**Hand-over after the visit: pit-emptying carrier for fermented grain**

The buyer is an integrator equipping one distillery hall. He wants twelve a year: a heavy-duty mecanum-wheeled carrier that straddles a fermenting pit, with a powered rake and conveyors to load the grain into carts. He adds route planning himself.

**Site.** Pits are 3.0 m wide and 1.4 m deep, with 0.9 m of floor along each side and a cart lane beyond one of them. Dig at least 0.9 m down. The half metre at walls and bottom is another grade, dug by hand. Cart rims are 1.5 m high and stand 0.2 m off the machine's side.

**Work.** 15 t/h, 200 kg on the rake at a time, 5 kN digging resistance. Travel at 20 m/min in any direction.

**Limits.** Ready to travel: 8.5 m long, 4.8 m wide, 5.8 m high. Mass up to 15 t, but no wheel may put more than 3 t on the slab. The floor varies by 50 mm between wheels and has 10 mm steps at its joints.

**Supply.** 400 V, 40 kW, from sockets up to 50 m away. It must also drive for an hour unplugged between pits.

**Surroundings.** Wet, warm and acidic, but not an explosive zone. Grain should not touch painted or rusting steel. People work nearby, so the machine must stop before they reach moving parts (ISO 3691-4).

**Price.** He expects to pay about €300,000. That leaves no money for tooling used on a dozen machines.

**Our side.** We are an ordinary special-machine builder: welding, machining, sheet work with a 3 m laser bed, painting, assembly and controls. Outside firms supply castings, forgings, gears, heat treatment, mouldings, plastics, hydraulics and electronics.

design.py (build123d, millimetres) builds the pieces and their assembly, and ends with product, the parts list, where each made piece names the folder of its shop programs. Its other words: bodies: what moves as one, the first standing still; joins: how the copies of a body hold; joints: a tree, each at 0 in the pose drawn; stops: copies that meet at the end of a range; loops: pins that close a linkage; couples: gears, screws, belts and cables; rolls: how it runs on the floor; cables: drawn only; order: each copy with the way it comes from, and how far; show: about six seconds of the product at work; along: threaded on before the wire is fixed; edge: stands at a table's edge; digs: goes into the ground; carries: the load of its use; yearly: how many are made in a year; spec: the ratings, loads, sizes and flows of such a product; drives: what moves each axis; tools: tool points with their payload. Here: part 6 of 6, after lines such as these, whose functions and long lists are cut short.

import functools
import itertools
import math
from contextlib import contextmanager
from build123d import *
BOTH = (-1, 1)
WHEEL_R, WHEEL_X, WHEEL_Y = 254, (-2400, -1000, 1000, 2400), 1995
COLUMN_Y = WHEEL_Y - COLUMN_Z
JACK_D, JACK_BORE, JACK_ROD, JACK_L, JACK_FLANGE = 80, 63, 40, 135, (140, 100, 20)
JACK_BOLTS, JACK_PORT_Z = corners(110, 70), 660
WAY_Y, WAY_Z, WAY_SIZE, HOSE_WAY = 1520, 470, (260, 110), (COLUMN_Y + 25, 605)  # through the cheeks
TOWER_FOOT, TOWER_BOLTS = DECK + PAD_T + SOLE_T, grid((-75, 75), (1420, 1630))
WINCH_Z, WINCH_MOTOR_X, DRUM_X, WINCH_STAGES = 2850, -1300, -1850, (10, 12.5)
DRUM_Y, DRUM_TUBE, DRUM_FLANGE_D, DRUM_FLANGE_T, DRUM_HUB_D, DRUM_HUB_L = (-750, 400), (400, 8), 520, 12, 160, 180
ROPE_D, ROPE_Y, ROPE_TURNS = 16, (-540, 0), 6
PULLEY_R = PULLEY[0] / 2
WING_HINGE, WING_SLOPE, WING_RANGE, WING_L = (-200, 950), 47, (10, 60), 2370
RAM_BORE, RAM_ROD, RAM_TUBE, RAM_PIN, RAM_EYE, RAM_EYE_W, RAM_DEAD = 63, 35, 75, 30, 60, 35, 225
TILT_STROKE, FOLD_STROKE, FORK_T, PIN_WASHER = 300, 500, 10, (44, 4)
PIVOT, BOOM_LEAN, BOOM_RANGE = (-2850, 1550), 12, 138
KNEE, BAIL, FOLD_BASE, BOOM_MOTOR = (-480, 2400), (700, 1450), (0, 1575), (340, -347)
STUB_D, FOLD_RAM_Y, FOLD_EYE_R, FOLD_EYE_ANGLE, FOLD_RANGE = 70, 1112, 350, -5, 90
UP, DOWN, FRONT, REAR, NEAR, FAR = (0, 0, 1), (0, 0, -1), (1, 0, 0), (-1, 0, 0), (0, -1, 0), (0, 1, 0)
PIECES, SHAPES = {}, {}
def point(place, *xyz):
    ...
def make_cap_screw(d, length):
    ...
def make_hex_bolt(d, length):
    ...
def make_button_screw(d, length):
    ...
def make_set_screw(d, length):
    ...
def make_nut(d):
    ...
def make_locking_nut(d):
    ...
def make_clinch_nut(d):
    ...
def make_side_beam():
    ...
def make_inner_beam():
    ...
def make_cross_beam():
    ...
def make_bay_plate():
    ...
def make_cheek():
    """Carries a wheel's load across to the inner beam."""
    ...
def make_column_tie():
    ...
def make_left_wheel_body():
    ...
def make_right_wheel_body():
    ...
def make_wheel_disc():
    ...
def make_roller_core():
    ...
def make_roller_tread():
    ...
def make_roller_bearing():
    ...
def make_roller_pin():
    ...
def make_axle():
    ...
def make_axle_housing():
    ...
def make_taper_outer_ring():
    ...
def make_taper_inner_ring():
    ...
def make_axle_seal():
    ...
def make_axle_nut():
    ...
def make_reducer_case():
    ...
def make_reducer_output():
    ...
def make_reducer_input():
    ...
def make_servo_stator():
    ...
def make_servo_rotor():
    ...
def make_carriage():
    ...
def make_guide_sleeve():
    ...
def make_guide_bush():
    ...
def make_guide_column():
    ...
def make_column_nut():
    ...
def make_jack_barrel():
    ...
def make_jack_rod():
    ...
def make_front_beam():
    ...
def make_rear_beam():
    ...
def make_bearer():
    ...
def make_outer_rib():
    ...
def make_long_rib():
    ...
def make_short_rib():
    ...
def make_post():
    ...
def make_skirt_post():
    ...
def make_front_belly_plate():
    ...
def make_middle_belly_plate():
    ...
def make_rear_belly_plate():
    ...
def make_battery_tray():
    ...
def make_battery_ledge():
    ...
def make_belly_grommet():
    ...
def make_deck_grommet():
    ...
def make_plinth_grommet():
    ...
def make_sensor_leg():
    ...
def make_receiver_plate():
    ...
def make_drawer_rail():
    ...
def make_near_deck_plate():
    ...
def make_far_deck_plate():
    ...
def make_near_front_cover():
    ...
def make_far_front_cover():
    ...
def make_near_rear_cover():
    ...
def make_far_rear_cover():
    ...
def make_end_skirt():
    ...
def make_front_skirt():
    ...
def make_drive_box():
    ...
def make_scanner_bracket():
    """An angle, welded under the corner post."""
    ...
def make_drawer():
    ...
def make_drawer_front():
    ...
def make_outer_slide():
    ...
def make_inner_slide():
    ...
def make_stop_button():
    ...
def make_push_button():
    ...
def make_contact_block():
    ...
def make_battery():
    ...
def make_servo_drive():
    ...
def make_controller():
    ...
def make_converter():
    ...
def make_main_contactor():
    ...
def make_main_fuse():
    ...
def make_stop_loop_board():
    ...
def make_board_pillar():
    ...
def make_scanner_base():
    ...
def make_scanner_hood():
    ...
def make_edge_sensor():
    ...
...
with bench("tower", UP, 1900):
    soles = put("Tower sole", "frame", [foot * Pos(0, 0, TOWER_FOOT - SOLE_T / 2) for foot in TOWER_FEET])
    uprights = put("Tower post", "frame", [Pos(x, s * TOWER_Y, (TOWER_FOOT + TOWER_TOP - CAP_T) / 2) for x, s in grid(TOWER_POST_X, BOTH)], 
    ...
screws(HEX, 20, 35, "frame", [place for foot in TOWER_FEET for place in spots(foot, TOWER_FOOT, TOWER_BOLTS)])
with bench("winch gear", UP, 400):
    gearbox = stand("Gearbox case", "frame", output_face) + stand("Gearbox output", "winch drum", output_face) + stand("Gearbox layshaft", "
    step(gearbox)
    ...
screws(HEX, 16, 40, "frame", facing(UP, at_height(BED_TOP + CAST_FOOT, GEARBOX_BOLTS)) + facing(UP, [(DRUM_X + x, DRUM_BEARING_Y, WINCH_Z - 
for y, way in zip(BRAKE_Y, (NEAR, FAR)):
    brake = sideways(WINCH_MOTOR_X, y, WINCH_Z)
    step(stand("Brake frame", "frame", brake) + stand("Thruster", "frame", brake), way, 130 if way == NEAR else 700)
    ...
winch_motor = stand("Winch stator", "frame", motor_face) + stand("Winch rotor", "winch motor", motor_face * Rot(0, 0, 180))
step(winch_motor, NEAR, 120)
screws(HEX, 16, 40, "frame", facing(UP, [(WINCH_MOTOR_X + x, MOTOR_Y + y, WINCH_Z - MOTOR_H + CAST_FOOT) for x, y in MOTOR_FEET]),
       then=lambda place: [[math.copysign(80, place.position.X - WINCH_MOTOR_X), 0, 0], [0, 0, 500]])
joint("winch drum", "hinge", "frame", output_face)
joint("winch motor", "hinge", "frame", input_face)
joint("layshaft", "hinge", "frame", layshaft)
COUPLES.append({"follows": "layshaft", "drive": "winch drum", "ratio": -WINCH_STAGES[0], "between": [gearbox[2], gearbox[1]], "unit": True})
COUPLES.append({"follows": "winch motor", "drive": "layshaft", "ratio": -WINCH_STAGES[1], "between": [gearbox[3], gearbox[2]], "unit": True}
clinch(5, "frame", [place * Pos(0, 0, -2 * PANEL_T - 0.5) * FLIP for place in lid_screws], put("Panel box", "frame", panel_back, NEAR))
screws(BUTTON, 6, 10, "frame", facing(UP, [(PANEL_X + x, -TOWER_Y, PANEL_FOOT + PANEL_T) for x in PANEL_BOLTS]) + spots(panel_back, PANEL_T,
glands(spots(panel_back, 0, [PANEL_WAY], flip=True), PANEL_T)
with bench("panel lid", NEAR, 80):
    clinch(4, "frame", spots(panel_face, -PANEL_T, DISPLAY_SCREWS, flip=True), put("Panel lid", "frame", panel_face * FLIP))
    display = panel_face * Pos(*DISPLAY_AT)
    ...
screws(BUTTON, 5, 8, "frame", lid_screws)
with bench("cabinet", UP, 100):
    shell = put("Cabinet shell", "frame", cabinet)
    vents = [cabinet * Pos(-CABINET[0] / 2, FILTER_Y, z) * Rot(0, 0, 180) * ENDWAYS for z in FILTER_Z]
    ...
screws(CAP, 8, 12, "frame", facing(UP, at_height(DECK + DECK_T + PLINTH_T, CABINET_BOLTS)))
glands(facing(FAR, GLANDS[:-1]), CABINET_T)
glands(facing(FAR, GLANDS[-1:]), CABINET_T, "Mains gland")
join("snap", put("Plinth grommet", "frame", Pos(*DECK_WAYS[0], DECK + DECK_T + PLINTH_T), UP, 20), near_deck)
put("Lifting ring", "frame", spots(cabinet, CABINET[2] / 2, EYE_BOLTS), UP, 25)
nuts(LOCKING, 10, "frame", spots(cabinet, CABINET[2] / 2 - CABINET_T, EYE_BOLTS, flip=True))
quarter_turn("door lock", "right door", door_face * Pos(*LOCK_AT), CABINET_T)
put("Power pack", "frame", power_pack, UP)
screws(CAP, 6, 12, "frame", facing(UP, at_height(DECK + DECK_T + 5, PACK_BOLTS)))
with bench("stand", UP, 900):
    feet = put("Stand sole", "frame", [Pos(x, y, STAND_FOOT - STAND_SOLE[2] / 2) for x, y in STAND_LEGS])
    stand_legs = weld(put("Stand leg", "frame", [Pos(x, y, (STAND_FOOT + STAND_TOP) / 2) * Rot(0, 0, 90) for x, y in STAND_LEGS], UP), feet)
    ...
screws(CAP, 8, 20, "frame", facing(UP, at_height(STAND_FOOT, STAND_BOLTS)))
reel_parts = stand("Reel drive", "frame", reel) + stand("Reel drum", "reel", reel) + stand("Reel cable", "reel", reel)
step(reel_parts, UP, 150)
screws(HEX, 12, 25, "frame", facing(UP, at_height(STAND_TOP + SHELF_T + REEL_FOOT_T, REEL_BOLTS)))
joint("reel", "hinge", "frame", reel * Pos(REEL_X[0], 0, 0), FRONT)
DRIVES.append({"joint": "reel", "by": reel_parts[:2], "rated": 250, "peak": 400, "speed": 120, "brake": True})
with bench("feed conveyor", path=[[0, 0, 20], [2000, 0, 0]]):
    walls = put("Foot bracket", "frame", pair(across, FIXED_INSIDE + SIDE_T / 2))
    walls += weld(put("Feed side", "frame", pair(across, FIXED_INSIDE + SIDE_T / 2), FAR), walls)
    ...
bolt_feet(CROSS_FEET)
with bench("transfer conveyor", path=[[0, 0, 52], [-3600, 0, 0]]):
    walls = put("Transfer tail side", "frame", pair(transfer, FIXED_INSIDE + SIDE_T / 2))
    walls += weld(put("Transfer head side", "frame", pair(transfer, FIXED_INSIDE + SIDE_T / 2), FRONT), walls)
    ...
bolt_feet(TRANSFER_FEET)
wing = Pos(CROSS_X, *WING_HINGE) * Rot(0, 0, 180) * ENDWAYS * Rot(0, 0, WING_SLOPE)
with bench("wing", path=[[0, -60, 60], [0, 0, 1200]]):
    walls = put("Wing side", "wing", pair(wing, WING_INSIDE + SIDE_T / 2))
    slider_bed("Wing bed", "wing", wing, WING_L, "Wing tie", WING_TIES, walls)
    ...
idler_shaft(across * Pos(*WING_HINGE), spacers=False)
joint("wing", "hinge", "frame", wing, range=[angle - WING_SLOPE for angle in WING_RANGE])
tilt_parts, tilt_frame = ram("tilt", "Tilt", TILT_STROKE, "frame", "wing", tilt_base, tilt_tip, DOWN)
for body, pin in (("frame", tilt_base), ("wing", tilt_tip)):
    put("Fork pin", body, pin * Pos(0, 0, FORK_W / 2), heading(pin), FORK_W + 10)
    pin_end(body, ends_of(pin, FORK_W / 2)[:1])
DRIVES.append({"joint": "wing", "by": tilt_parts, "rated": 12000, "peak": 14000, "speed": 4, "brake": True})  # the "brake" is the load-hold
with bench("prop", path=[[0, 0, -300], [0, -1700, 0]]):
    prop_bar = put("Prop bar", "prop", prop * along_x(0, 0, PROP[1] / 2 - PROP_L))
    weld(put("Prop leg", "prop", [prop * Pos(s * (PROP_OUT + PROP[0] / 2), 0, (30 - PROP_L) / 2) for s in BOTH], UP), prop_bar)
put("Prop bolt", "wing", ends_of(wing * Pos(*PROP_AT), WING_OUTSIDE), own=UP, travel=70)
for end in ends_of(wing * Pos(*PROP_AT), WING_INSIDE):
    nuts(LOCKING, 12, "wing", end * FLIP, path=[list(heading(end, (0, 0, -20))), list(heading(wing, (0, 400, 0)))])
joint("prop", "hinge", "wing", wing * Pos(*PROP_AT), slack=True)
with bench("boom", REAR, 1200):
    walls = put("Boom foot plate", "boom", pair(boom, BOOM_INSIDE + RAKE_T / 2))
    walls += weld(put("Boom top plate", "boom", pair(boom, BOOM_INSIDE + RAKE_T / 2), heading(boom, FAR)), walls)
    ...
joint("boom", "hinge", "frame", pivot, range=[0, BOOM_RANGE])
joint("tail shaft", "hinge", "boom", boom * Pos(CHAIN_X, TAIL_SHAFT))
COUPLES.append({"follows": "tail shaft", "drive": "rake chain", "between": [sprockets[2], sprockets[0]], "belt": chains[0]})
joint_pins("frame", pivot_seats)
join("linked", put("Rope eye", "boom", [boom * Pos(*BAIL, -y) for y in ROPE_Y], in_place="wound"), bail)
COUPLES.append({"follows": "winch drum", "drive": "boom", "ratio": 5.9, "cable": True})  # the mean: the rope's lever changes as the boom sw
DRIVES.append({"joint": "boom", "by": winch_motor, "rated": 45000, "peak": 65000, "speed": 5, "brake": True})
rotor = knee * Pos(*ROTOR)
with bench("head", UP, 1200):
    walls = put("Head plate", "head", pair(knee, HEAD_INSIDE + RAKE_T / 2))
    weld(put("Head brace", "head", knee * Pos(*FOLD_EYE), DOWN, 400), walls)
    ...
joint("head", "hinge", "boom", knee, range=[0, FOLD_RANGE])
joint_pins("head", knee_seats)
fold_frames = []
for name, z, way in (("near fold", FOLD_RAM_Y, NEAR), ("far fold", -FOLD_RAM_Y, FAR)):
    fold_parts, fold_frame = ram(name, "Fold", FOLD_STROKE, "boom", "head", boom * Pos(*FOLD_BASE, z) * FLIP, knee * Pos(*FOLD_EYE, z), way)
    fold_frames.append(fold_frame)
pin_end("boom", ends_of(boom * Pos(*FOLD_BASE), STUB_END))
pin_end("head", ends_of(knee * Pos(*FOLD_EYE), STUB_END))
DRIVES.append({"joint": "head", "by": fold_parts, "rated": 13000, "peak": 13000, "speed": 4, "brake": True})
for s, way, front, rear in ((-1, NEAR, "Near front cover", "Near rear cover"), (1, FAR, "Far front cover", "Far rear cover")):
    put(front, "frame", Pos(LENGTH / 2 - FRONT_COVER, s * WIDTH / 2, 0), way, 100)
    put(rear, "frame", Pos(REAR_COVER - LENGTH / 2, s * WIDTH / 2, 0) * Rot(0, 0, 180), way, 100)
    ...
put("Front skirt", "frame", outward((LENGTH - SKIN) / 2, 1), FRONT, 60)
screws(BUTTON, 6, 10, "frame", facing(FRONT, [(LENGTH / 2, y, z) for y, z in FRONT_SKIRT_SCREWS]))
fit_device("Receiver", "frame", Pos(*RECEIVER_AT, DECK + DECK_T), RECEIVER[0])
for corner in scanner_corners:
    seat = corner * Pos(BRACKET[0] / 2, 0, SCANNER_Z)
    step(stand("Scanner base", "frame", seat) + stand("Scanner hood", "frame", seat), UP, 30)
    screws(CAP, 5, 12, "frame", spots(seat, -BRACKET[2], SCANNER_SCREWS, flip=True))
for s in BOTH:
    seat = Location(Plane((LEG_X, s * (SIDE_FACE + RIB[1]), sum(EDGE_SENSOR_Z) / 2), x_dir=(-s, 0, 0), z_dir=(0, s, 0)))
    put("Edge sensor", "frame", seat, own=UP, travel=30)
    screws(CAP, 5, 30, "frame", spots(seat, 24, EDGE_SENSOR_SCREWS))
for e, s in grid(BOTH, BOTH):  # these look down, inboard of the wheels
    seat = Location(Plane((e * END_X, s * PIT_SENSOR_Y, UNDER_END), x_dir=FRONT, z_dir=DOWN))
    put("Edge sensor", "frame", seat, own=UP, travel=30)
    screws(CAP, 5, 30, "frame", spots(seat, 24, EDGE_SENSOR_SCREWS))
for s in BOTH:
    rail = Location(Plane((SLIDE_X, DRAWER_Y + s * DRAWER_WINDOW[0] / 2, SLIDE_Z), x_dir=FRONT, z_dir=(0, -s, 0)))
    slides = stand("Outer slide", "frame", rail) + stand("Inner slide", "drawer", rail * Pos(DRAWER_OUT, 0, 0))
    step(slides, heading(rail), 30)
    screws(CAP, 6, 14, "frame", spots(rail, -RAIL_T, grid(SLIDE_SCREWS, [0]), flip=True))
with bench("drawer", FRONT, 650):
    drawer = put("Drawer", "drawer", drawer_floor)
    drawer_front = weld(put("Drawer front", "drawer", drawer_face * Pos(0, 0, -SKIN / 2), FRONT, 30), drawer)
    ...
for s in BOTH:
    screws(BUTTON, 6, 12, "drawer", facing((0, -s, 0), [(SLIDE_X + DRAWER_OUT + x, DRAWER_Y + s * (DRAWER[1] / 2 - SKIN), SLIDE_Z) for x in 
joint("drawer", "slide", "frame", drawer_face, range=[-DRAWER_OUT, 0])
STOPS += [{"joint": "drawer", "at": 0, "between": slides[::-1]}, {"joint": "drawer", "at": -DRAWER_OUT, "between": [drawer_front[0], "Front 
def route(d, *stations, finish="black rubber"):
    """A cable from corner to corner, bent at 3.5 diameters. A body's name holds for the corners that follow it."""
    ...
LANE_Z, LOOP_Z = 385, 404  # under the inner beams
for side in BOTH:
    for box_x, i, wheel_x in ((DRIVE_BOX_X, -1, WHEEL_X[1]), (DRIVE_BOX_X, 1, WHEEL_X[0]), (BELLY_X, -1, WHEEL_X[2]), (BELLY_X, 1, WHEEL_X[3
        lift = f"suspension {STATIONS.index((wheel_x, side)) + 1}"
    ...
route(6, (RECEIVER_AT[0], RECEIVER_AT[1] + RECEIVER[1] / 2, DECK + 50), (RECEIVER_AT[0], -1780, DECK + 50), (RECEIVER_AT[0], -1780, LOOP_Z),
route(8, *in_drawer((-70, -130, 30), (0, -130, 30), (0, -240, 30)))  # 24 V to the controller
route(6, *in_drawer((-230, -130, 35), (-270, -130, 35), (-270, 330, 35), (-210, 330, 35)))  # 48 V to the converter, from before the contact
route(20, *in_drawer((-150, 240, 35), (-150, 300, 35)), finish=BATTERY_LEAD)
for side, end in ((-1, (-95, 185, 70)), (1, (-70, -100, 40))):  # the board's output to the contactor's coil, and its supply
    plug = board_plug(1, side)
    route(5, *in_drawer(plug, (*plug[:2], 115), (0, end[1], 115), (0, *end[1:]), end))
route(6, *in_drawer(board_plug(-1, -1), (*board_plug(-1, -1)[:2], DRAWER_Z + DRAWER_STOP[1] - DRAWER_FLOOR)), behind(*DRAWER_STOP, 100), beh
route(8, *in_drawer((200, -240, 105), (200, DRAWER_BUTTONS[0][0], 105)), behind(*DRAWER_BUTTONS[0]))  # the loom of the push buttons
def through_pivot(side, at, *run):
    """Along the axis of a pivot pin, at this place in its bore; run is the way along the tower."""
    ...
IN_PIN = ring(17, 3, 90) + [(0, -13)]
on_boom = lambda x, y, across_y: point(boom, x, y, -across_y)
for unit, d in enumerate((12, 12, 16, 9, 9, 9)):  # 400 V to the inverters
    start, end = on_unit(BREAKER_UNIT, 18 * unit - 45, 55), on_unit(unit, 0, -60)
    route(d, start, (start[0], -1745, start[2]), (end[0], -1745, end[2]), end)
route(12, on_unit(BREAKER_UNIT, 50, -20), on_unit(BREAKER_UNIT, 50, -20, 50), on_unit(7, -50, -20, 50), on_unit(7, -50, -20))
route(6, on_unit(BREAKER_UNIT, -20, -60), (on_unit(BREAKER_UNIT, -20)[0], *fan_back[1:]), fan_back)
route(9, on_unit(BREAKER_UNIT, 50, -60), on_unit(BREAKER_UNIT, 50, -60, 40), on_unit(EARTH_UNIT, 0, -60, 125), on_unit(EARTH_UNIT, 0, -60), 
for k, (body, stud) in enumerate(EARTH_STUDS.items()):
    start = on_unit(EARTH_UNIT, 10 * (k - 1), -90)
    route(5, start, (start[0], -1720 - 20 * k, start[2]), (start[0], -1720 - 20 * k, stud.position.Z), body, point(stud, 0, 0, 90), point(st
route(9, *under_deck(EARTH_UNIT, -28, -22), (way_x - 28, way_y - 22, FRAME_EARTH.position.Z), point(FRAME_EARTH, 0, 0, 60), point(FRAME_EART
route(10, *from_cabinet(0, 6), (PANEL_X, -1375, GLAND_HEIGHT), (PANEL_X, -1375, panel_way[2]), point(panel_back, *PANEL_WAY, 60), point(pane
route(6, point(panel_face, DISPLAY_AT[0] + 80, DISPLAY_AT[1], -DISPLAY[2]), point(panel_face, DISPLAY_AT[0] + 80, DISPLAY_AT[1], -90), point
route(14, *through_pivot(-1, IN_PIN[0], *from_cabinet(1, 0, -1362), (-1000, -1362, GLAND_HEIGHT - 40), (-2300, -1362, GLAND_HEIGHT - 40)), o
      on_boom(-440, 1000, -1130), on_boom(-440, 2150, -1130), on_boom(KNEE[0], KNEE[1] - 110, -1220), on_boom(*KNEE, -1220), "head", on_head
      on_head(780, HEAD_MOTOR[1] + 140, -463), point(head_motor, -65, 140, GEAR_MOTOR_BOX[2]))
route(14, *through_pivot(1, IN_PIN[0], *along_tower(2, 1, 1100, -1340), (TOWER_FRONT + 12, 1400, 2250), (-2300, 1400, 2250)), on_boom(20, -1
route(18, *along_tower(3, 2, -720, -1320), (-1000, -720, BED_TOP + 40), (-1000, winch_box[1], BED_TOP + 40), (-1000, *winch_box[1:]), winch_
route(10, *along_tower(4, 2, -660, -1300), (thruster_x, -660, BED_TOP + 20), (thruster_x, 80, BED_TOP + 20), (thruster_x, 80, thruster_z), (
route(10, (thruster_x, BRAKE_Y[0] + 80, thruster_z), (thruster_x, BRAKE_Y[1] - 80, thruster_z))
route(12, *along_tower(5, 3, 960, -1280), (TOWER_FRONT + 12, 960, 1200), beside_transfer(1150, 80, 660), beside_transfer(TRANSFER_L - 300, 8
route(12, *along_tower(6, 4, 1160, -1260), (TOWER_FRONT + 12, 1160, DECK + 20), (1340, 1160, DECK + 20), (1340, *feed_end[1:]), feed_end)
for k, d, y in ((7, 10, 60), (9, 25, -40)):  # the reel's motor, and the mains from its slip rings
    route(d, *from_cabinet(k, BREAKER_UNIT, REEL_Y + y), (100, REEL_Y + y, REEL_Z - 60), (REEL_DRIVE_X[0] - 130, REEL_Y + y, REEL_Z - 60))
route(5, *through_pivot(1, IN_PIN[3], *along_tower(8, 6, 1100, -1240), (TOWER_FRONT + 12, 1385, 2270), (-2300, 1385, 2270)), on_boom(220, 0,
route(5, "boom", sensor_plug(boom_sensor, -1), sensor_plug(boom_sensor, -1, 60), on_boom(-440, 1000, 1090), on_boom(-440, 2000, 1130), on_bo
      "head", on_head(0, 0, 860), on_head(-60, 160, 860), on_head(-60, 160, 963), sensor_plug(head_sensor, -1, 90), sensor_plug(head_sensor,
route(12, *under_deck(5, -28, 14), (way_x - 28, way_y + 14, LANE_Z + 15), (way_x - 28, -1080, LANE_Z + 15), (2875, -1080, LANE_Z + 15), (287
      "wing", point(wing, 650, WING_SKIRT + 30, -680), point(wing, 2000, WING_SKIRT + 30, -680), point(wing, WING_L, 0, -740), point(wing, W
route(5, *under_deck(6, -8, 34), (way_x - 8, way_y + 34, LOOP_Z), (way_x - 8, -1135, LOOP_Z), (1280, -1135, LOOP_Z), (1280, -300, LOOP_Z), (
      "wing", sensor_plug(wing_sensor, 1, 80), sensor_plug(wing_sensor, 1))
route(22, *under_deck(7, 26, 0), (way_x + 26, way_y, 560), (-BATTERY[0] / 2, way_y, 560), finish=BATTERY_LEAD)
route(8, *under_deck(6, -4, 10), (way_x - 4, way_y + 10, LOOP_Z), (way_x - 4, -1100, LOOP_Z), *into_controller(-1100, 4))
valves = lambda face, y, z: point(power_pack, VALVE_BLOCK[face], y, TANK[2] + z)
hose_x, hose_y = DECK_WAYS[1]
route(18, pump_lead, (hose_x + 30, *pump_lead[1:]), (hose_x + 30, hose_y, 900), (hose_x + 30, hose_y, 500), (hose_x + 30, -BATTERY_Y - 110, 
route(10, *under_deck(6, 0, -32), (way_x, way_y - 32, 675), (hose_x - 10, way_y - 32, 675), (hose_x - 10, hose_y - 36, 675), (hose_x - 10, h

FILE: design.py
for side, fold_frame, ram_name in zip(BOTH, fold_frames, ("near fold barrel", "far fold barrel")):
    for k, port in enumerate(ram_ports(FOLD_STROKE), 1):
        start, low = valves(0, -80 if side < 0 else 60, 20 + 30 * k), TOWER_FOOT + 8 + 16 * k
        run = [start, (-380 - 16 * k, *start[1:]), (-380 - 16 * k, start[1], low)] if side < 0 else [start, (20 * k, *start[1:]), (20 * k, -1100, start[2]), (20 * k, -1100, low), (20 * k, 1375, low)]
        route(12, *through_pivot(side, IN_PIN[k], *run, (-2450, side * 1375, low)), on_boom(60 + 25 * k, 130, side * 960), on_boom(125 + 25 * k, 620, side * 960), on_boom(125 + 25 * k, 620, side * FOLD_RAM_Y),
              ram_name, point(fold_frame, port, 110 + 25 * k, 0), point(fold_frame, port, RAM_TUBE / 2 + 12, 0))
    jack_y, jack_z = side * HOSE_WAY[0], HOSE_WAY[1]
    jack_side = math.sqrt((JACK_D / 2) ** 2 - (COLUMN_Y - HOSE_WAY[0]) ** 2)
    into_jack = lambda x, toward: [(x + toward * 160, jack_y, jack_z), (x + toward * 80, jack_y, JACK_PORT_Z), (x + toward * jack_side, jack_y, JACK_PORT_Z)]
    for end in BOTH:  # the two jacks of each corner share their oil
        start, x = valves(1, -60 + 25 * end, 50 + 20 * side), hose_x - 12 + 14 * end
        run = [start, (x, *start[1:]), (x, hose_y + 15 * side, 880)]
        run += [(x, hose_y + 15, LANE_Z - 22), (x, -hose_y, LANE_Z - 22), (x, -hose_y, jack_z)] if side > 0 else [(x, hose_y - 15, jack_z)]
        route(12, *run, (x, jack_y, jack_z), *into_jack(end * WHEEL_X[2], -end))
        route(12, *into_jack(end * WHEEL_X[2], end)[::-1], *into_jack(end * WHEEL_X[3], -end))
for k, port in enumerate(ram_ports(TILT_STROKE)):
    start, top = valves(1, 60 + 35 * k, 60), point(tilt_frame, port, 170, 0)
    route(12, start, (500 - 40 * k, *start[1:]), (500 - 40 * k, 200 - 80 * k, 845), (1700, 200 - 80 * k, 845), "tilt barrel", (1900, top[1], top[2]), top, point(tilt_frame, port, RAM_TUBE / 2 + 12, 0))

for y in ROPE_Y:
    drum_top = Vector(DRUM_X, y, WINCH_Z) + Vector(0, 0, (DRUM_TUBE[0] + ROPE_D) / 2).rotate(Axis.Y, 5)
    bail_centre = Vector(on_boom(*BAIL, y))
    pull = (drum_top - bail_centre).normalized()
    CABLES.append({"d": ROPE_D, "finish": "#4b4844 paint", "through": [[body, [round(v, 1) for v in p], [round(v, 4) for v in pull]]
                                                                       for body, p in (("boom", bail_centre + pull * ROPE_EYE_R), ("winch drum", drum_top))]})


if __name__ == "__main__":
    assembly = Compound(children=[
        *[place * make_side_beam() for place in PLACES["Side beam"]],  # Side beam
        *[place * make_inner_beam() for place in PLACES["Inner beam"]],  # Inner beam
        *[place * make_cross_beam() for place in PLACES["Cross beam"]],  # Cross beam
        *[place * make_bay_plate() for place in PLACES["Bay plate"]],  # Bay plate
        *[place * make_cheek() for place in PLACES["Cheek"]],  # Cheek
        *[place * make_column_tie() for place in PLACES["Column tie"]],  # Column tie
        *[place * make_left_wheel_body() for place in PLACES["Left wheel body"]],  # Left wheel body
        *[place * make_right_wheel_body() for place in PLACES["Right wheel body"]],  # Right wheel body
        *[place * make_wheel_disc() for place in PLACES["Wheel disc"]],  # Wheel disc
        *[place * make_roller_core() for place in PLACES["Roller core"]],  # Roller core
        *[place * make_roller_tread() for place in PLACES["Roller tread"]],  # Roller tread
        *[place * make_roller_bearing() for place in PLACES["Roller bearing"]],  # Roller bearing
        *[place * make_roller_pin() for place in PLACES["Roller pin"]],  # Roller pin
        *[place * make_axle() for place in PLACES["Axle"]],  # Axle
        *[place * make_axle_housing() for place in PLACES["Axle housing"]],  # Axle housing
        *[place * make_taper_outer_ring() for place in PLACES["Taper outer ring"]],  # Taper outer ring
        *[place * make_taper_inner_ring() for place in PLACES["Taper inner ring"]],  # Taper inner ring
        *[place * make_axle_seal() for place in PLACES["Axle seal"]],  # Axle seal
        *[place * make_axle_nut() for place in PLACES["Axle nut"]],  # Axle nut
        *[place * make_reducer_case() for place in PLACES["Reducer case"]],  # Reducer case
        *[place * make_reducer_output() for place in PLACES["Reducer output"]],  # Reducer output
        *[place * make_reducer_input() for place in PLACES["Reducer input"]],  # Reducer input
        *[place * make_servo_stator() for place in PLACES["Servo stator"]],  # Servo stator
        *[place * make_servo_rotor() for place in PLACES["Servo rotor"]],  # Servo rotor
        *[place * make_carriage() for place in PLACES["Carriage"]],  # Carriage
        *[place * make_guide_sleeve() for place in PLACES["Guide sleeve"]],  # Guide sleeve
        *[place * make_guide_bush() for place in PLACES["Guide bush"]],  # Guide bush
        *[place * make_guide_column() for place in PLACES["Guide column"]],  # Guide column
        *[place * make_column_nut() for place in PLACES["Column nut"]],  # Column nut
        *[place * make_jack_barrel() for place in PLACES["Jack barrel"]],  # Jack barrel
        *[place * make_jack_rod() for place in PLACES["Jack rod"]],  # Jack rod
        *[place * make_front_beam() for place in PLACES["Front beam"]],  # Front beam
        *[place * make_rear_beam() for place in PLACES["Rear beam"]],  # Rear beam
        *[place * make_bearer() for place in PLACES["Bearer"]],  # Bearer
        *[place * make_outer_rib() for place in PLACES["Outer rib"]],  # Outer rib
        *[place * make_long_rib() for place in PLACES["Long rib"]],  # Long rib
        *[place * make_short_rib() for place in PLACES["Short rib"]],  # Short rib

        *[place * make_post() for place in PLACES["Post"]],  # Post
        *[place * make_skirt_post() for place in PLACES["Skirt post"]],  # Skirt post
        *[place * make_front_belly_plate() for place in PLACES["Front belly plate"]],  # Front belly plate
        *[place * make_middle_belly_plate() for place in PLACES["Middle belly plate"]],  # Middle belly plate
        *[place * make_rear_belly_plate() for place in PLACES["Rear belly plate"]],  # Rear belly plate
        *[place * make_battery_tray() for place in PLACES["Battery tray"]],  # Battery tray
        *[place * make_battery_ledge() for place in PLACES["Battery ledge"]],  # Battery ledge
        *[place * make_belly_grommet() for place in PLACES["Belly grommet"]],  # Belly grommet
        *[place * make_deck_grommet() for place in PLACES["Deck grommet"]],  # Deck grommet
        *[place * make_plinth_grommet() for place in PLACES["Plinth grommet"]],  # Plinth grommet
        *[place * make_sensor_leg() for place in PLACES["Sensor leg"]],  # Sensor leg
        *[place * make_receiver_plate() for place in PLACES["Receiver plate"]],  # Receiver plate
        *[place * make_drawer_rail() for place in PLACES["Drawer rail"]],  # Drawer rail
        *[place * make_near_deck_plate() for place in PLACES["Near deck plate"]],  # Near deck plate
        *[place * make_far_deck_plate() for place in PLACES["Far deck plate"]],  # Far deck plate
        *[place * make_near_front_cover() for place in PLACES["Near front cover"]],  # Near front cover
        *[place * make_far_front_cover() for place in PLACES["Far front cover"]],  # Far front cover
        *[place * make_near_rear_cover() for place in PLACES["Near rear cover"]],  # Near rear cover
        *[place * make_far_rear_cover() for place in PLACES["Far rear cover"]],  # Far rear cover
        *[place * make_end_skirt() for place in PLACES["End skirt"]],  # End skirt
        *[place * make_front_skirt() for place in PLACES["Front skirt"]],  # Front skirt
        *[place * make_drive_box() for place in PLACES["Drive box"]],  # Drive box
        *[place * make_scanner_bracket() for place in PLACES["Scanner bracket"]],  # Scanner bracket
        *[place * make_drawer() for place in PLACES["Drawer"]],  # Drawer
        *[place * make_drawer_front() for place in PLACES["Drawer front"]],  # Drawer front
        *[place * make_outer_slide() for place in PLACES["Outer slide"]],  # Outer slide
        *[place * make_inner_slide() for place in PLACES["Inner slide"]],  # Inner slide
        *[place * make_stop_button() for place in PLACES["Stop button"]],  # Stop button
        *[place * make_push_button() for place in PLACES["Push button"]],  # Push button
        *[place * make_contact_block() for place in PLACES["Contact block"]],  # Contact block
        *[place * make_battery() for place in PLACES["Battery"]],  # Battery
        *[place * make_servo_drive() for place in PLACES["Servo drive"]],  # Servo drive
        *[place * make_controller() for place in PLACES["Controller"]],  # Controller
        *[place * make_converter() for place in PLACES["Converter"]],  # Converter
        *[place * make_main_contactor() for place in PLACES["Main contactor"]],  # Main contactor
        *[place * make_main_fuse() for place in PLACES["Main fuse"]],  # Main fuse
        *[place * make_stop_loop_board() for place in PLACES["Stop loop board"]],  # Stop loop board
        *[place * make_board_pillar() for place in PLACES["Board pillar"]],  # Board pillar
        *[place * make_scanner_base() for place in PLACES["Scanner base"]],  # Scanner base
        *[place * make_scanner_hood() for place in PLACES["Scanner hood"]],  # Scanner hood
        *[place * make_edge_sensor() for place in PLACES["Edge sensor"]],  # Edge sensor
        *[place * make_inclinometer() for place in PLACES["Inclinometer"]],  # Inclinometer
        *[place * make_receiver() for place in PLACES["Receiver"]],  # Receiver
        *[place * make_tower_pad() for place in PLACES["Tower pad"]],  # Tower pad
        *[place * make_tower_sole() for place in PLACES["Tower sole"]],  # Tower sole
        *[place * make_tower_post() for place in PLACES["Tower post"]],  # Tower post
        *[place * make_tower_inner_post() for place in PLACES["Tower inner post"]],  # Tower inner post
        *[place * make_tower_beam() for place in PLACES["Tower beam"]],  # Tower beam
        *[place * make_tower_head() for place in PLACES["Tower head"]],  # Tower head
        *[place * make_tower_rail() for place in PLACES["Tower rail"]],  # Tower rail
        *[place * make_panel_rail() for place in PLACES["Panel rail"]],  # Panel rail
        *[place * make_tower_cap() for place in PLACES["Tower cap"]],  # Tower cap
        *[place * make_lifting_lug() for place in PLACES["Lifting lug"]],  # Lifting lug
        *[place * make_panel_box() for place in PLACES["Panel box"]],  # Panel box
        *[place * make_panel_lid() for place in PLACES["Panel lid"]],  # Panel lid
        *[place * make_display_case() for place in PLACES["Display case"]],  # Display case
        *[place * make_display_screen() for place in PLACES["Display screen"]],  # Display screen
        *[place * make_gland() for place in PLACES["Gland"]],  # Gland
        *[place * make_gland_nut() for place in PLACES["Gland nut"]],  # Gland nut
        *[place * make_mains_gland() for place in PLACES["Mains gland"]],  # Mains gland
        *[place * make_mains_gland_nut() for place in PLACES["Mains gland nut"]],  # Mains gland nut
        *[place * make_plinth() for place in PLACES["Plinth"]],  # Plinth
        *[place * make_cabinet_shell() for place in PLACES["Cabinet shell"]],  # Cabinet shell
        *[place * make_cabinet_roof() for place in PLACES["Cabinet roof"]],  # Cabinet roof
        *[place * make_cabinet_floor() for place in PLACES["Cabinet floor"]],  # Cabinet floor
        *[place * make_mullion() for place in PLACES["Mullion"]],  # Mullion
        *[place * make_door_strip() for place in PLACES["Door strip"]],  # Door strip
        *[place * make_back_plate() for place in PLACES["Back plate"]],  # Back plate
        *[place * make_left_door() for place in PLACES["Left door"]],  # Left door
        *[place * make_right_door() for place in PLACES["Right door"]],  # Right door
        *[place * make_hinge_post() for place in PLACES["Hinge post"]],  # Hinge post
        *[place * make_hinge_leaf() for place in PLACES["Hinge leaf"]],  # Hinge leaf
        *[place * make_lock_body() for place in PLACES["Lock body"]],  # Lock body
        *[place * make_lock_handle() for place in PLACES["Lock handle"]],  # Lock handle
        *[place * make_lock_tongue() for place in PLACES["Lock tongue"]],  # Lock tongue
        *[place * make_lock_nut() for place in PLACES["Lock nut"]],  # Lock nut
        *[place * make_filter_fan() for place in PLACES["Filter fan"]],  # Filter fan
        *[place * make_exit_filter() for place in PLACES["Exit filter"]],  # Exit filter
        *[place * make_earth_bar() for place in PLACES["Earth bar"]],  # Earth bar
        *[place * make_earth_stud() for place in PLACES["Earth stud"]],  # Earth stud
        *[place * make_lifting_ring() for place in PLACES["Lifting ring"]],  # Lifting ring
        *[place * make_inverter() for place in PLACES["Inverter"]],  # Inverter
        *[place * make_small_inverter() for place in PLACES["Small inverter"]],  # Small inverter
        *[place * make_logic_controller() for place in PLACES["Logic controller"]],  # Logic controller
        *[place * make_charger() for place in PLACES["Charger"]],  # Charger
        *[place * make_main_breaker() for place in PLACES["Main breaker"]],  # Main breaker
        *[place * make_stand_sole() for place in PLACES["Stand sole"]],  # Stand sole
        *[place * make_stand_leg() for place in PLACES["Stand leg"]],  # Stand leg
        *[place * make_stand_rail() for place in PLACES["Stand rail"]],  # Stand rail
        *[place * make_stand_beam() for place in PLACES["Stand beam"]],  # Stand beam
        *[place * make_stand_cap() for place in PLACES["Stand cap"]],  # Stand cap
        *[place * make_reel_shelf() for place in PLACES["Reel shelf"]],  # Reel shelf
        *[place * make_reel_drive() for place in PLACES["Reel drive"]],  # Reel drive
        *[place * make_reel_drum() for place in PLACES["Reel drum"]],  # Reel drum
        *[place * make_reel_cable() for place in PLACES["Reel cable"]],  # Reel cable
        *[place * make_power_pack() for place in PLACES["Power pack"]],  # Power pack
        *[place * make_skid() for place in PLACES["Skid"]],  # Skid
        *[place * make_winch_bed() for place in PLACES["Winch bed"]],  # Winch bed
        *[place * make_stool_rail() for place in PLACES["Stool rail"]],  # Stool rail
        *[place * make_stool_top() for place in PLACES["Stool top"]],  # Stool top
        *[place * make_bearing_post() for place in PLACES["Bearing post"]],  # Bearing post
        *[place * make_bearing_pad() for place in PLACES["Bearing pad"]],  # Bearing pad
        *[place * make_winch_stator() for place in PLACES["Winch stator"]],  # Winch stator
        *[place * make_winch_rotor() for place in PLACES["Winch rotor"]],  # Winch rotor
        *[place * make_brake_drum() for place in PLACES["Brake drum"]],  # Brake drum
        *[place * make_brake_frame() for place in PLACES["Brake frame"]],  # Brake frame
        *[place * make_thruster() for place in PLACES["Thruster"]],  # Thruster
        *[place * make_gearbox_case() for place in PLACES["Gearbox case"]],  # Gearbox case
        *[place * make_gearbox_output() for place in PLACES["Gearbox output"]],  # Gearbox output
        *[place * make_gearbox_layshaft() for place in PLACES["Gearbox layshaft"]],  # Gearbox layshaft
        *[place * make_gearbox_input() for place in PLACES["Gearbox input"]],  # Gearbox input
        *[place * make_drum_barrel() for place in PLACES["Drum barrel"]],  # Drum barrel
        *[place * make_drum_flange() for place in PLACES["Drum flange"]],  # Drum flange
        *[place * make_drum_hub() for place in PLACES["Drum hub"]],  # Drum hub
        *[place * make_drum_journal() for place in PLACES["Drum journal"]],  # Drum journal
        *[place * make_plummer_housing() for place in PLACES["Plummer housing"]],  # Plummer housing
        *[place * make_plummer_ring() for place in PLACES["Plummer ring"]],  # Plummer ring
        *[place * make_rope_anchor() for place in PLACES["Rope anchor"]],  # Rope anchor
        *[place * make_rope_turns() for place in PLACES["Rope turns"]],  # Rope turns
        *[place * make_drum_motor_core() for place in PLACES["Drum motor core"]],  # Drum motor core
        *[place * make_wing_motor_core() for place in PLACES["Wing motor core"]],  # Wing motor core
        *[place * make_drum_motor_shell() for place in PLACES["Drum motor shell"]],  # Drum motor shell
        *[place * make_idler_tube() for place in PLACES["Idler tube"]],  # Idler tube
        *[place * make_idler_end() for place in PLACES["Idler end"]],  # Idler end
        *[place * make_idler_outer_ring() for place in PLACES["Idler outer ring"]],  # Idler outer ring
        *[place * make_idler_inner_ring() for place in PLACES["Idler inner ring"]],  # Idler inner ring
        *[place * make_idler_shaft() for place in PLACES["Idler shaft"]],  # Idler shaft
        *[place * make_shaft_bush() for place in PLACES["Shaft bush"]],  # Shaft bush
        *[place * make_drum_plate() for place in PLACES["Drum plate"]],  # Drum plate
        *[place * make_idler_plate() for place in PLACES["Idler plate"]],  # Idler plate
        *[place * make_jack_lug() for place in PLACES["Jack lug"]],  # Jack lug
        *[place * make_weld_nut() for place in PLACES["Weld nut"]],  # Weld nut
        *[place * make_transfer_belt() for place in PLACES["Transfer belt"]],  # Transfer belt
        *[place * make_feed_belt() for place in PLACES["Feed belt"]],  # Feed belt
        *[place * make_wing_belt() for place in PLACES["Wing belt"]],  # Wing belt
        *[place * make_cross_tie() for place in PLACES["Cross tie"]],  # Cross tie
        *[place * make_foot_pad() for place in PLACES["Foot pad"]],  # Foot pad
        *[place * make_conveyor_foot() for place in PLACES["Conveyor foot"]],  # Conveyor foot
        *[place * make_transfer_tail_side() for place in PLACES["Transfer tail side"]],  # Transfer tail side
        *[place * make_transfer_head_side() for place in PLACES["Transfer head side"]],  # Transfer head side
        *[place * make_transfer_bed() for place in PLACES["Transfer bed"]],  # Transfer bed
        *[place * make_hopper_flare() for place in PLACES["Hopper flare"]],  # Hopper flare
        *[place * make_plough() for place in PLACES["Plough"]],  # Plough
        *[place * make_chute() for place in PLACES["Chute"]],  # Chute
        *[place * make_foot_bracket() for place in PLACES["Foot bracket"]],  # Foot bracket
        *[place * make_feed_side() for place in PLACES["Feed side"]],  # Feed side
        *[place * make_feed_gusset() for place in PLACES["Feed gusset"]],  # Feed gusset
        *[place * make_feed_flange() for place in PLACES["Feed flange"]],  # Feed flange
        *[place * make_feed_bed() for place in PLACES["Feed bed"]],  # Feed bed
        *[place * make_hopper_end() for place in PLACES["Hopper end"]],  # Hopper end
        *[place * make_wing_side() for place in PLACES["Wing side"]],  # Wing side
        *[place * make_wing_boss() for place in PLACES["Wing boss"]],  # Wing boss
        *[place * make_wing_tie() for place in PLACES["Wing tie"]],  # Wing tie
        *[place * make_torque_tube() for place in PLACES["Torque tube"]],  # Torque tube
        *[place * make_wing_bed() for place in PLACES["Wing bed"]],  # Wing bed
        *[place * make_wing_pan() for place in PLACES["Wing pan"]],  # Wing pan
        *[place * make_seam_strip() for place in PLACES["Seam strip"]],  # Seam strip
        *[place * make_wing_flange() for place in PLACES["Wing flange"]],  # Wing flange
        *[place * make_hood() for place in PLACES["Hood"]],  # Hood
        *[place * make_hood_cheek() for place in PLACES["Hood cheek"]],  # Hood cheek
        *[place * make_spout() for place in PLACES["Spout"]],  # Spout
        *[place * make_spout_cheek() for place in PLACES["Spout cheek"]],  # Spout cheek
        *[place * make_prop_leg() for place in PLACES["Prop leg"]],  # Prop leg
        *[place * make_prop_bar() for place in PLACES["Prop bar"]],  # Prop bar
        *[place * make_prop_bolt() for place in PLACES["Prop bolt"]],  # Prop bolt
        *[place * make_tilt_lever() for place in PLACES["Tilt lever"]],  # Tilt lever
        *[place * make_tilt_beam() for place in PLACES["Tilt beam"]],  # Tilt beam
        *[place * make_tilt_lug() for place in PLACES["Tilt lug"]],  # Tilt lug
        *[place * make_fork_pin() for place in PLACES["Fork pin"]],  # Fork pin
        *[place * make_pin_washer() for place in PLACES["Pin washer"]],  # Pin washer
        *[place * make_tilt_barrel() for place in PLACES["Tilt barrel"]],  # Tilt barrel
        *[place * make_tilt_rod() for place in PLACES["Tilt rod"]],  # Tilt rod
        *[place * make_boom_foot_plate() for place in PLACES["Boom foot plate"]],  # Boom foot plate
        *[place * make_boom_top_plate() for place in PLACES["Boom top plate"]],  # Boom top plate
        *[place * make_back_chord() for place in PLACES["Back chord"]],  # Back chord
        *[place * make_front_chord() for place in PLACES["Front chord"]],  # Front chord
        *[place * make_boom_rung() for place in PLACES["Boom rung"]],  # Boom rung
        *[place * make_deck_rail() for place in PLACES["Deck rail"]],  # Deck rail
        *[place * make_chain_rail() for place in PLACES["Chain rail"]],  # Chain rail
        *[place * make_rake_deck() for place in PLACES["Rake deck"]],  # Rake deck
        *[place * make_nose_tube() for place in PLACES["Nose tube"]],  # Nose tube
        *[place * make_boom_brace() for place in PLACES["Boom brace"]],  # Boom brace
        *[place * make_head_brace() for place in PLACES["Head brace"]],  # Head brace
        *[place * make_knee_rib() for place in PLACES["Knee rib"]],  # Knee rib
        *[place * make_lower_strut() for place in PLACES["Lower strut"]],  # Lower strut
        *[place * make_upper_strut() for place in PLACES["Upper strut"]],  # Upper strut
        *[place * make_bail_plate() for place in PLACES["Bail plate"]],  # Bail plate
        *[place * make_bail() for place in PLACES["Bail"]],  # Bail
        *[place * make_rope_eye() for place in PLACES["Rope eye"]],  # Rope eye
        *[place * make_feeler() for place in PLACES["Feeler"]],  # Feeler
        *[place * make_feeler_shoe() for place in PLACES["Feeler shoe"]],  # Feeler shoe
        *[place * make_motor_plate() for place in PLACES["Motor plate"]],  # Motor plate
        *[place * make_pedestal() for place in PLACES["Pedestal"]],  # Pedestal
        *[place * make_pedestal_post() for place in PLACES["Pedestal post"]],  # Pedestal post
        *[place * make_pedestal_cap() for place in PLACES["Pedestal cap"]],  # Pedestal cap
        *[place * make_bush_boss() for place in PLACES["Bush boss"]],  # Bush boss
        *[place * make_pin_boss() for place in PLACES["Pin boss"]],  # Pin boss
        *[place * make_joint_bush() for place in PLACES["Joint bush"]],  # Joint bush
        *[place * make_joint_pin() for place in PLACES["Joint pin"]],  # Joint pin
        *[place * make_joint_washer() for place in PLACES["Joint washer"]],  # Joint washer
        *[place * make_boom_stub() for place in PLACES["Boom stub"]],  # Boom stub
        *[place * make_head_stub() for place in PLACES["Head stub"]],  # Head stub
        *[place * make_fold_barrel() for place in PLACES["Fold barrel"]],  # Fold barrel
        *[place * make_fold_rod() for place in PLACES["Fold rod"]],  # Fold rod
        *[place * make_drive_shaft() for place in PLACES["Drive shaft"]],  # Drive shaft
        *[place * make_tail_shaft() for place in PLACES["Tail shaft"]],  # Tail shaft
        *[place * make_rotor_shaft() for place in PLACES["Rotor shaft"]],  # Rotor shaft
        *[place * make_shaft_hub() for place in PLACES["Shaft hub"]],  # Shaft hub
        *[place * make_rake_sprocket() for place in PLACES["Rake sprocket"]],  # Rake sprocket
        *[place * make_sprocket_shroud() for place in PLACES["Sprocket shroud"]],  # Sprocket shroud
        *[place * make_chain_wheel() for place in PLACES["Chain wheel"]],  # Chain wheel
        *[place * make_pinion() for place in PLACES["Pinion"]],  # Pinion
        *[place * make_chain_tensioner() for place in PLACES["Chain tensioner"]],  # Chain tensioner
        *[place * make_rake_chain() for place in PLACES["Rake chain"]],  # Rake chain
        *[place * make_boom_drive_chain() for place in PLACES["Boom drive chain"]],  # Boom drive chain
        *[place * make_rotor_drive_chain() for place in PLACES["Rotor drive chain"]],  # Rotor drive chain
        *[place * make_flight() for place in PLACES["Flight"]],  # Flight
        *[place * make_flanged_housing() for place in PLACES["Flanged housing"]],  # Flanged housing
        *[place * make_flanged_ring() for place in PLACES["Flanged ring"]],  # Flanged ring
        *[place * make_gear_motor_case() for place in PLACES["Gear motor case"]],  # Gear motor case
        *[place * make_gear_motor_shaft() for place in PLACES["Gear motor shaft"]],  # Gear motor shaft
        *[place * make_head_plate() for place in PLACES["Head plate"]],  # Head plate
        *[place * make_knee_chord() for place in PLACES["Knee chord"]],  # Knee chord
        *[place * make_foot_chord() for place in PLACES["Foot chord"]],  # Foot chord
        *[place * make_tip_chord() for place in PLACES["Tip chord"]],  # Tip chord
        *[place * make_head_rung() for place in PLACES["Head rung"]],  # Head rung
        *[place * make_apron() for place in PLACES["Apron"]],  # Apron
        *[place * make_apron_beam() for place in PLACES["Apron beam"]],  # Apron beam
        *[place * make_girder_web() for place in PLACES["Girder web"]],  # Girder web
        *[place * make_scraper_arm() for place in PLACES["Scraper arm"]],  # Scraper arm
        *[place * make_scraper_shoe() for place in PLACES["Scraper shoe"]],  # Scraper shoe
        *[place * make_scraper_block() for place in PLACES["Scraper block"]],  # Scraper block
        *[place * make_side_guard() for place in PLACES["Side guard"]],  # Side guard
        *[place * make_spider() for place in PLACES["Spider"]],  # Spider
        *[place * make_paddle() for place in PLACES["Paddle"]],  # Paddle
        *[place * make_comb_bar() for place in PLACES["Comb bar"]],  # Comb bar
        *[place * make_comb() for place in PLACES["Comb"]],  # Comb
        *[place * make_cap_screw(12, 35) for place in PLACES["Cap screw M12x35"]],  # Cap screw M12x35
        *[place * make_cap_screw(16, 90) for place in PLACES["Cap screw M16x90"]],  # Cap screw M16x90
        *[place * make_cap_screw(8, 30) for place in PLACES["Cap screw M8x30"]],  # Cap screw M8x30
        *[place * make_cap_screw(16, 70) for place in PLACES["Cap screw M16x70"]],  # Cap screw M16x70
        *[place * make_cap_screw(5, 8) for place in PLACES["Cap screw M5x8"]],  # Cap screw M5x8
        *[place * make_button_screw(6, 12) for place in PLACES["Button screw M6x12"]],  # Button screw M6x12
        *[place * make_cap_screw(8, 12) for place in PLACES["Cap screw M8x12"]],  # Cap screw M8x12
        *[place * make_hex_bolt(12, 25) for place in PLACES["Hex bolt M12x25"]],  # Hex bolt M12x25
        *[place * make_button_screw(8, 16) for place in PLACES["Button screw M8x16"]],  # Button screw M8x16
        *[place * make_hex_bolt(20, 35) for place in PLACES["Hex bolt M20x35"]],  # Hex bolt M20x35
        *[place * make_hex_bolt(16, 40) for place in PLACES["Hex bolt M16x40"]],  # Hex bolt M16x40
        *[place * make_set_screw(10, 25) for place in PLACES["Set screw M10x25"]],  # Set screw M10x25
        *[place * make_clinch_nut(5) for place in PLACES["Clinch nut M5"]],  # Clinch nut M5
        *[place * make_button_screw(6, 10) for place in PLACES["Button screw M6x10"]],  # Button screw M6x10
        *[place * make_clinch_nut(4) for place in PLACES["Clinch nut M4"]],  # Clinch nut M4
        *[place * make_cap_screw(4, 10) for place in PLACES["Cap screw M4x10"]],  # Cap screw M4x10
        *[place * make_button_screw(5, 8) for place in PLACES["Button screw M5x8"]],  # Button screw M5x8
        *[place * make_button_screw(5, 10) for place in PLACES["Button screw M5x10"]],  # Button screw M5x10
        *[place * make_locking_nut(10) for place in PLACES["Locking nut M10"]],  # Locking nut M10
        *[place * make_cap_screw(6, 12) for place in PLACES["Cap screw M6x12"]],  # Cap screw M6x12
        *[place * make_cap_screw(8, 20) for place in PLACES["Cap screw M8x20"]],  # Cap screw M8x20
        *[place * make_cap_screw(6, 16) for place in PLACES["Cap screw M6x16"]],  # Cap screw M6x16
        *[place * make_hex_bolt(8, 25) for place in PLACES["Hex bolt M8x25"]],  # Hex bolt M8x25
        *[place * make_nut(10) for place in PLACES["Nut M10"]],  # Nut M10
        *[place * make_hex_bolt(10, 80) for place in PLACES["Hex bolt M10x80"]],  # Hex bolt M10x80
        *[place * make_clinch_nut(6) for place in PLACES["Clinch nut M6"]],  # Clinch nut M6
        *[place * make_button_screw(6, 16) for place in PLACES["Button screw M6x16"]],  # Button screw M6x16
        *[place * make_hex_bolt(10, 20) for place in PLACES["Hex bolt M10x20"]],  # Hex bolt M10x20
        *[place * make_locking_nut(12) for place in PLACES["Locking nut M12"]],  # Locking nut M12
        *[place * make_hex_bolt(16, 50) for place in PLACES["Hex bolt M16x50"]],  # Hex bolt M16x50
        *[place * make_locking_nut(16) for place in PLACES["Locking nut M16"]],  # Locking nut M16
        *[place * make_set_screw(10, 10) for place in PLACES["Set screw M10x10"]],  # Set screw M10x10
        *[place * make_cap_screw(16, 100) for place in PLACES["Cap screw M16x100"]],  # Cap screw M16x100
        *[place * make_hex_bolt(8, 12) for place in PLACES["Hex bolt M8x12"]],  # Hex bolt M8x12
        *[place * make_hex_bolt(12, 30) for place in PLACES["Hex bolt M12x30"]],  # Hex bolt M12x30
        *[place * make_set_screw(8, 16) for place in PLACES["Set screw M8x16"]],  # Set screw M8x16
        *[place * make_set_screw(10, 20) for place in PLACES["Set screw M10x20"]],  # Set screw M10x20
        *[place * make_hex_bolt(10, 30) for place in PLACES["Hex bolt M10x30"]],  # Hex bolt M10x30
        *[place * make_cap_screw(5, 12) for place in PLACES["Cap screw M5x12"]],  # Cap screw M5x12
        *[place * make_cap_screw(5, 30) for place in PLACES["Cap screw M5x30"]],  # Cap screw M5x30
        *[place * make_cap_screw(6, 14) for place in PLACES["Cap screw M6x14"]],  # Cap screw M6x14
        *[place * make_cap_screw(3, 6) for place in PLACES["Cap screw M3x6"]],  # Cap screw M3x6
    ])

product = {
    "name": "Eight-wheel mecanum carrier with pit rake and conveyors",
    "yearly": 12,

    "pieces": PIECES,
    "bodies": BODIES,
    "joins": JOINS + (welds() if __name__ == "__main__" else []),
    "joints": JOINTS,
    "stops": STOPS,
    "loops": LOOPS,
    "couples": COUPLES,
    "drives": DRIVES,
    "rolls": {"along": FRONT, "wheels": WHEELS},
    "tools": [{"on": "Rotor shaft-1", "at": point(rotor, 0, 0, 0), "payload_kg": 200}, {"on": "Wing bed-1", "at": point(wing, WING_L / 2, PULLEY_R, 0), "payload_kg": 200}],
    "digs": BODIES["rotor"],
    "edge": [-1, 0, 2650],
    "carries": [{"on": ["Transfer bed-1"], "newtons": 3000}, {"on": ["Feed bed-1"], "newtons": 3000}],
    # Supply rails
    #   400 V three-phase, 100 A: cable reel, its slip rings, main breaker with contactor; its fused ways feed the six inverters, the reel's motor, the charger and the filter fan
    #   48 V, 500 A: two LiFePO4 packs of 300 Ah, main fuse, main contactor; the charger gives 100 A; the power pack draws 80 A from a fused socket of the near pack
    #   24 V, 20 A: converter in the drawer, fed from before the contactor; feeds controller, logic controller, stop loop board, brakes, valves and sensors
    #   earth: from the mains to the earth bar; from there to the cabinet, each door and the frame, and as a core of each 400 V cable
    # Motors, each on its own cable
    #   wheels 1 to 8, 2 kW: a servo drive each (50 A, 120 A peak), two to a drive box; one cable for power and 24 V brake, one for the encoder
    #   winch, 15 kW, and its two thruster brakes: third inverter and its brake output; glands 4 and 5
    #   rotor and rake chain, 7.5 kW with brakes: first and second inverter; glands 2 and 3, through the hollow pivot and knee pins
    #   transfer, feed and wing belt, 3 kW: a small inverter each; glands 6 and 7, and under the deck
    #   suspension jacks (four groups of two), fold and tilt cylinders: the power pack's six valves, switched by the logic controller
    # Sensors and stops
    #   three scanners and the radio receiver: controller inputs; six pit-edge sensors: CAN, at the drive boxes
    #   inclinometers on boom, head and wing: the logic controller's CAN, by gland 9 and under the deck; it ends their ranges
    #   stop buttons of the corners and the drawer: one loop a side, each to a relay of the stop loop board; either drops the main contactor and the drives' safe torque off
    #   the link cable carries that on to the logic controller's safety relay, which also takes the panel's stop button and drops the 400 V contactor and the pump
    "cables": CABLES,
    "order": STEPS[0],
    "show": [
        {"move": {"roll": 400, "wing": -25, "boom": 70, "head": FOLD_RANGE}, "seconds": 1.5},
        {"move": {"roll": 0, "boom": BOOM_RANGE, "head": 0}, "seconds": 1.5},
        {"move": {"roll": -200, "reel": 30, "rotor": 360, "rake chain": -540, "transfer belt": -1080, "feed belt": 1080, "wing belt": -1080}, "seconds": 2, "steady": True},
        {"move": {"boom": 0, "wing": 0}, "seconds": 1.5},
    ],
    "spec": {
        "size": [None, None, 5100],
        "grams": 12_000_000,
        "volts": 400,
        "watts": 40000,
        "loads": [{"on": "Rotor shaft-1", "newtons": 5000, "way": FRONT, "at": point(rotor, 0, 0, 0)}],
    },
}
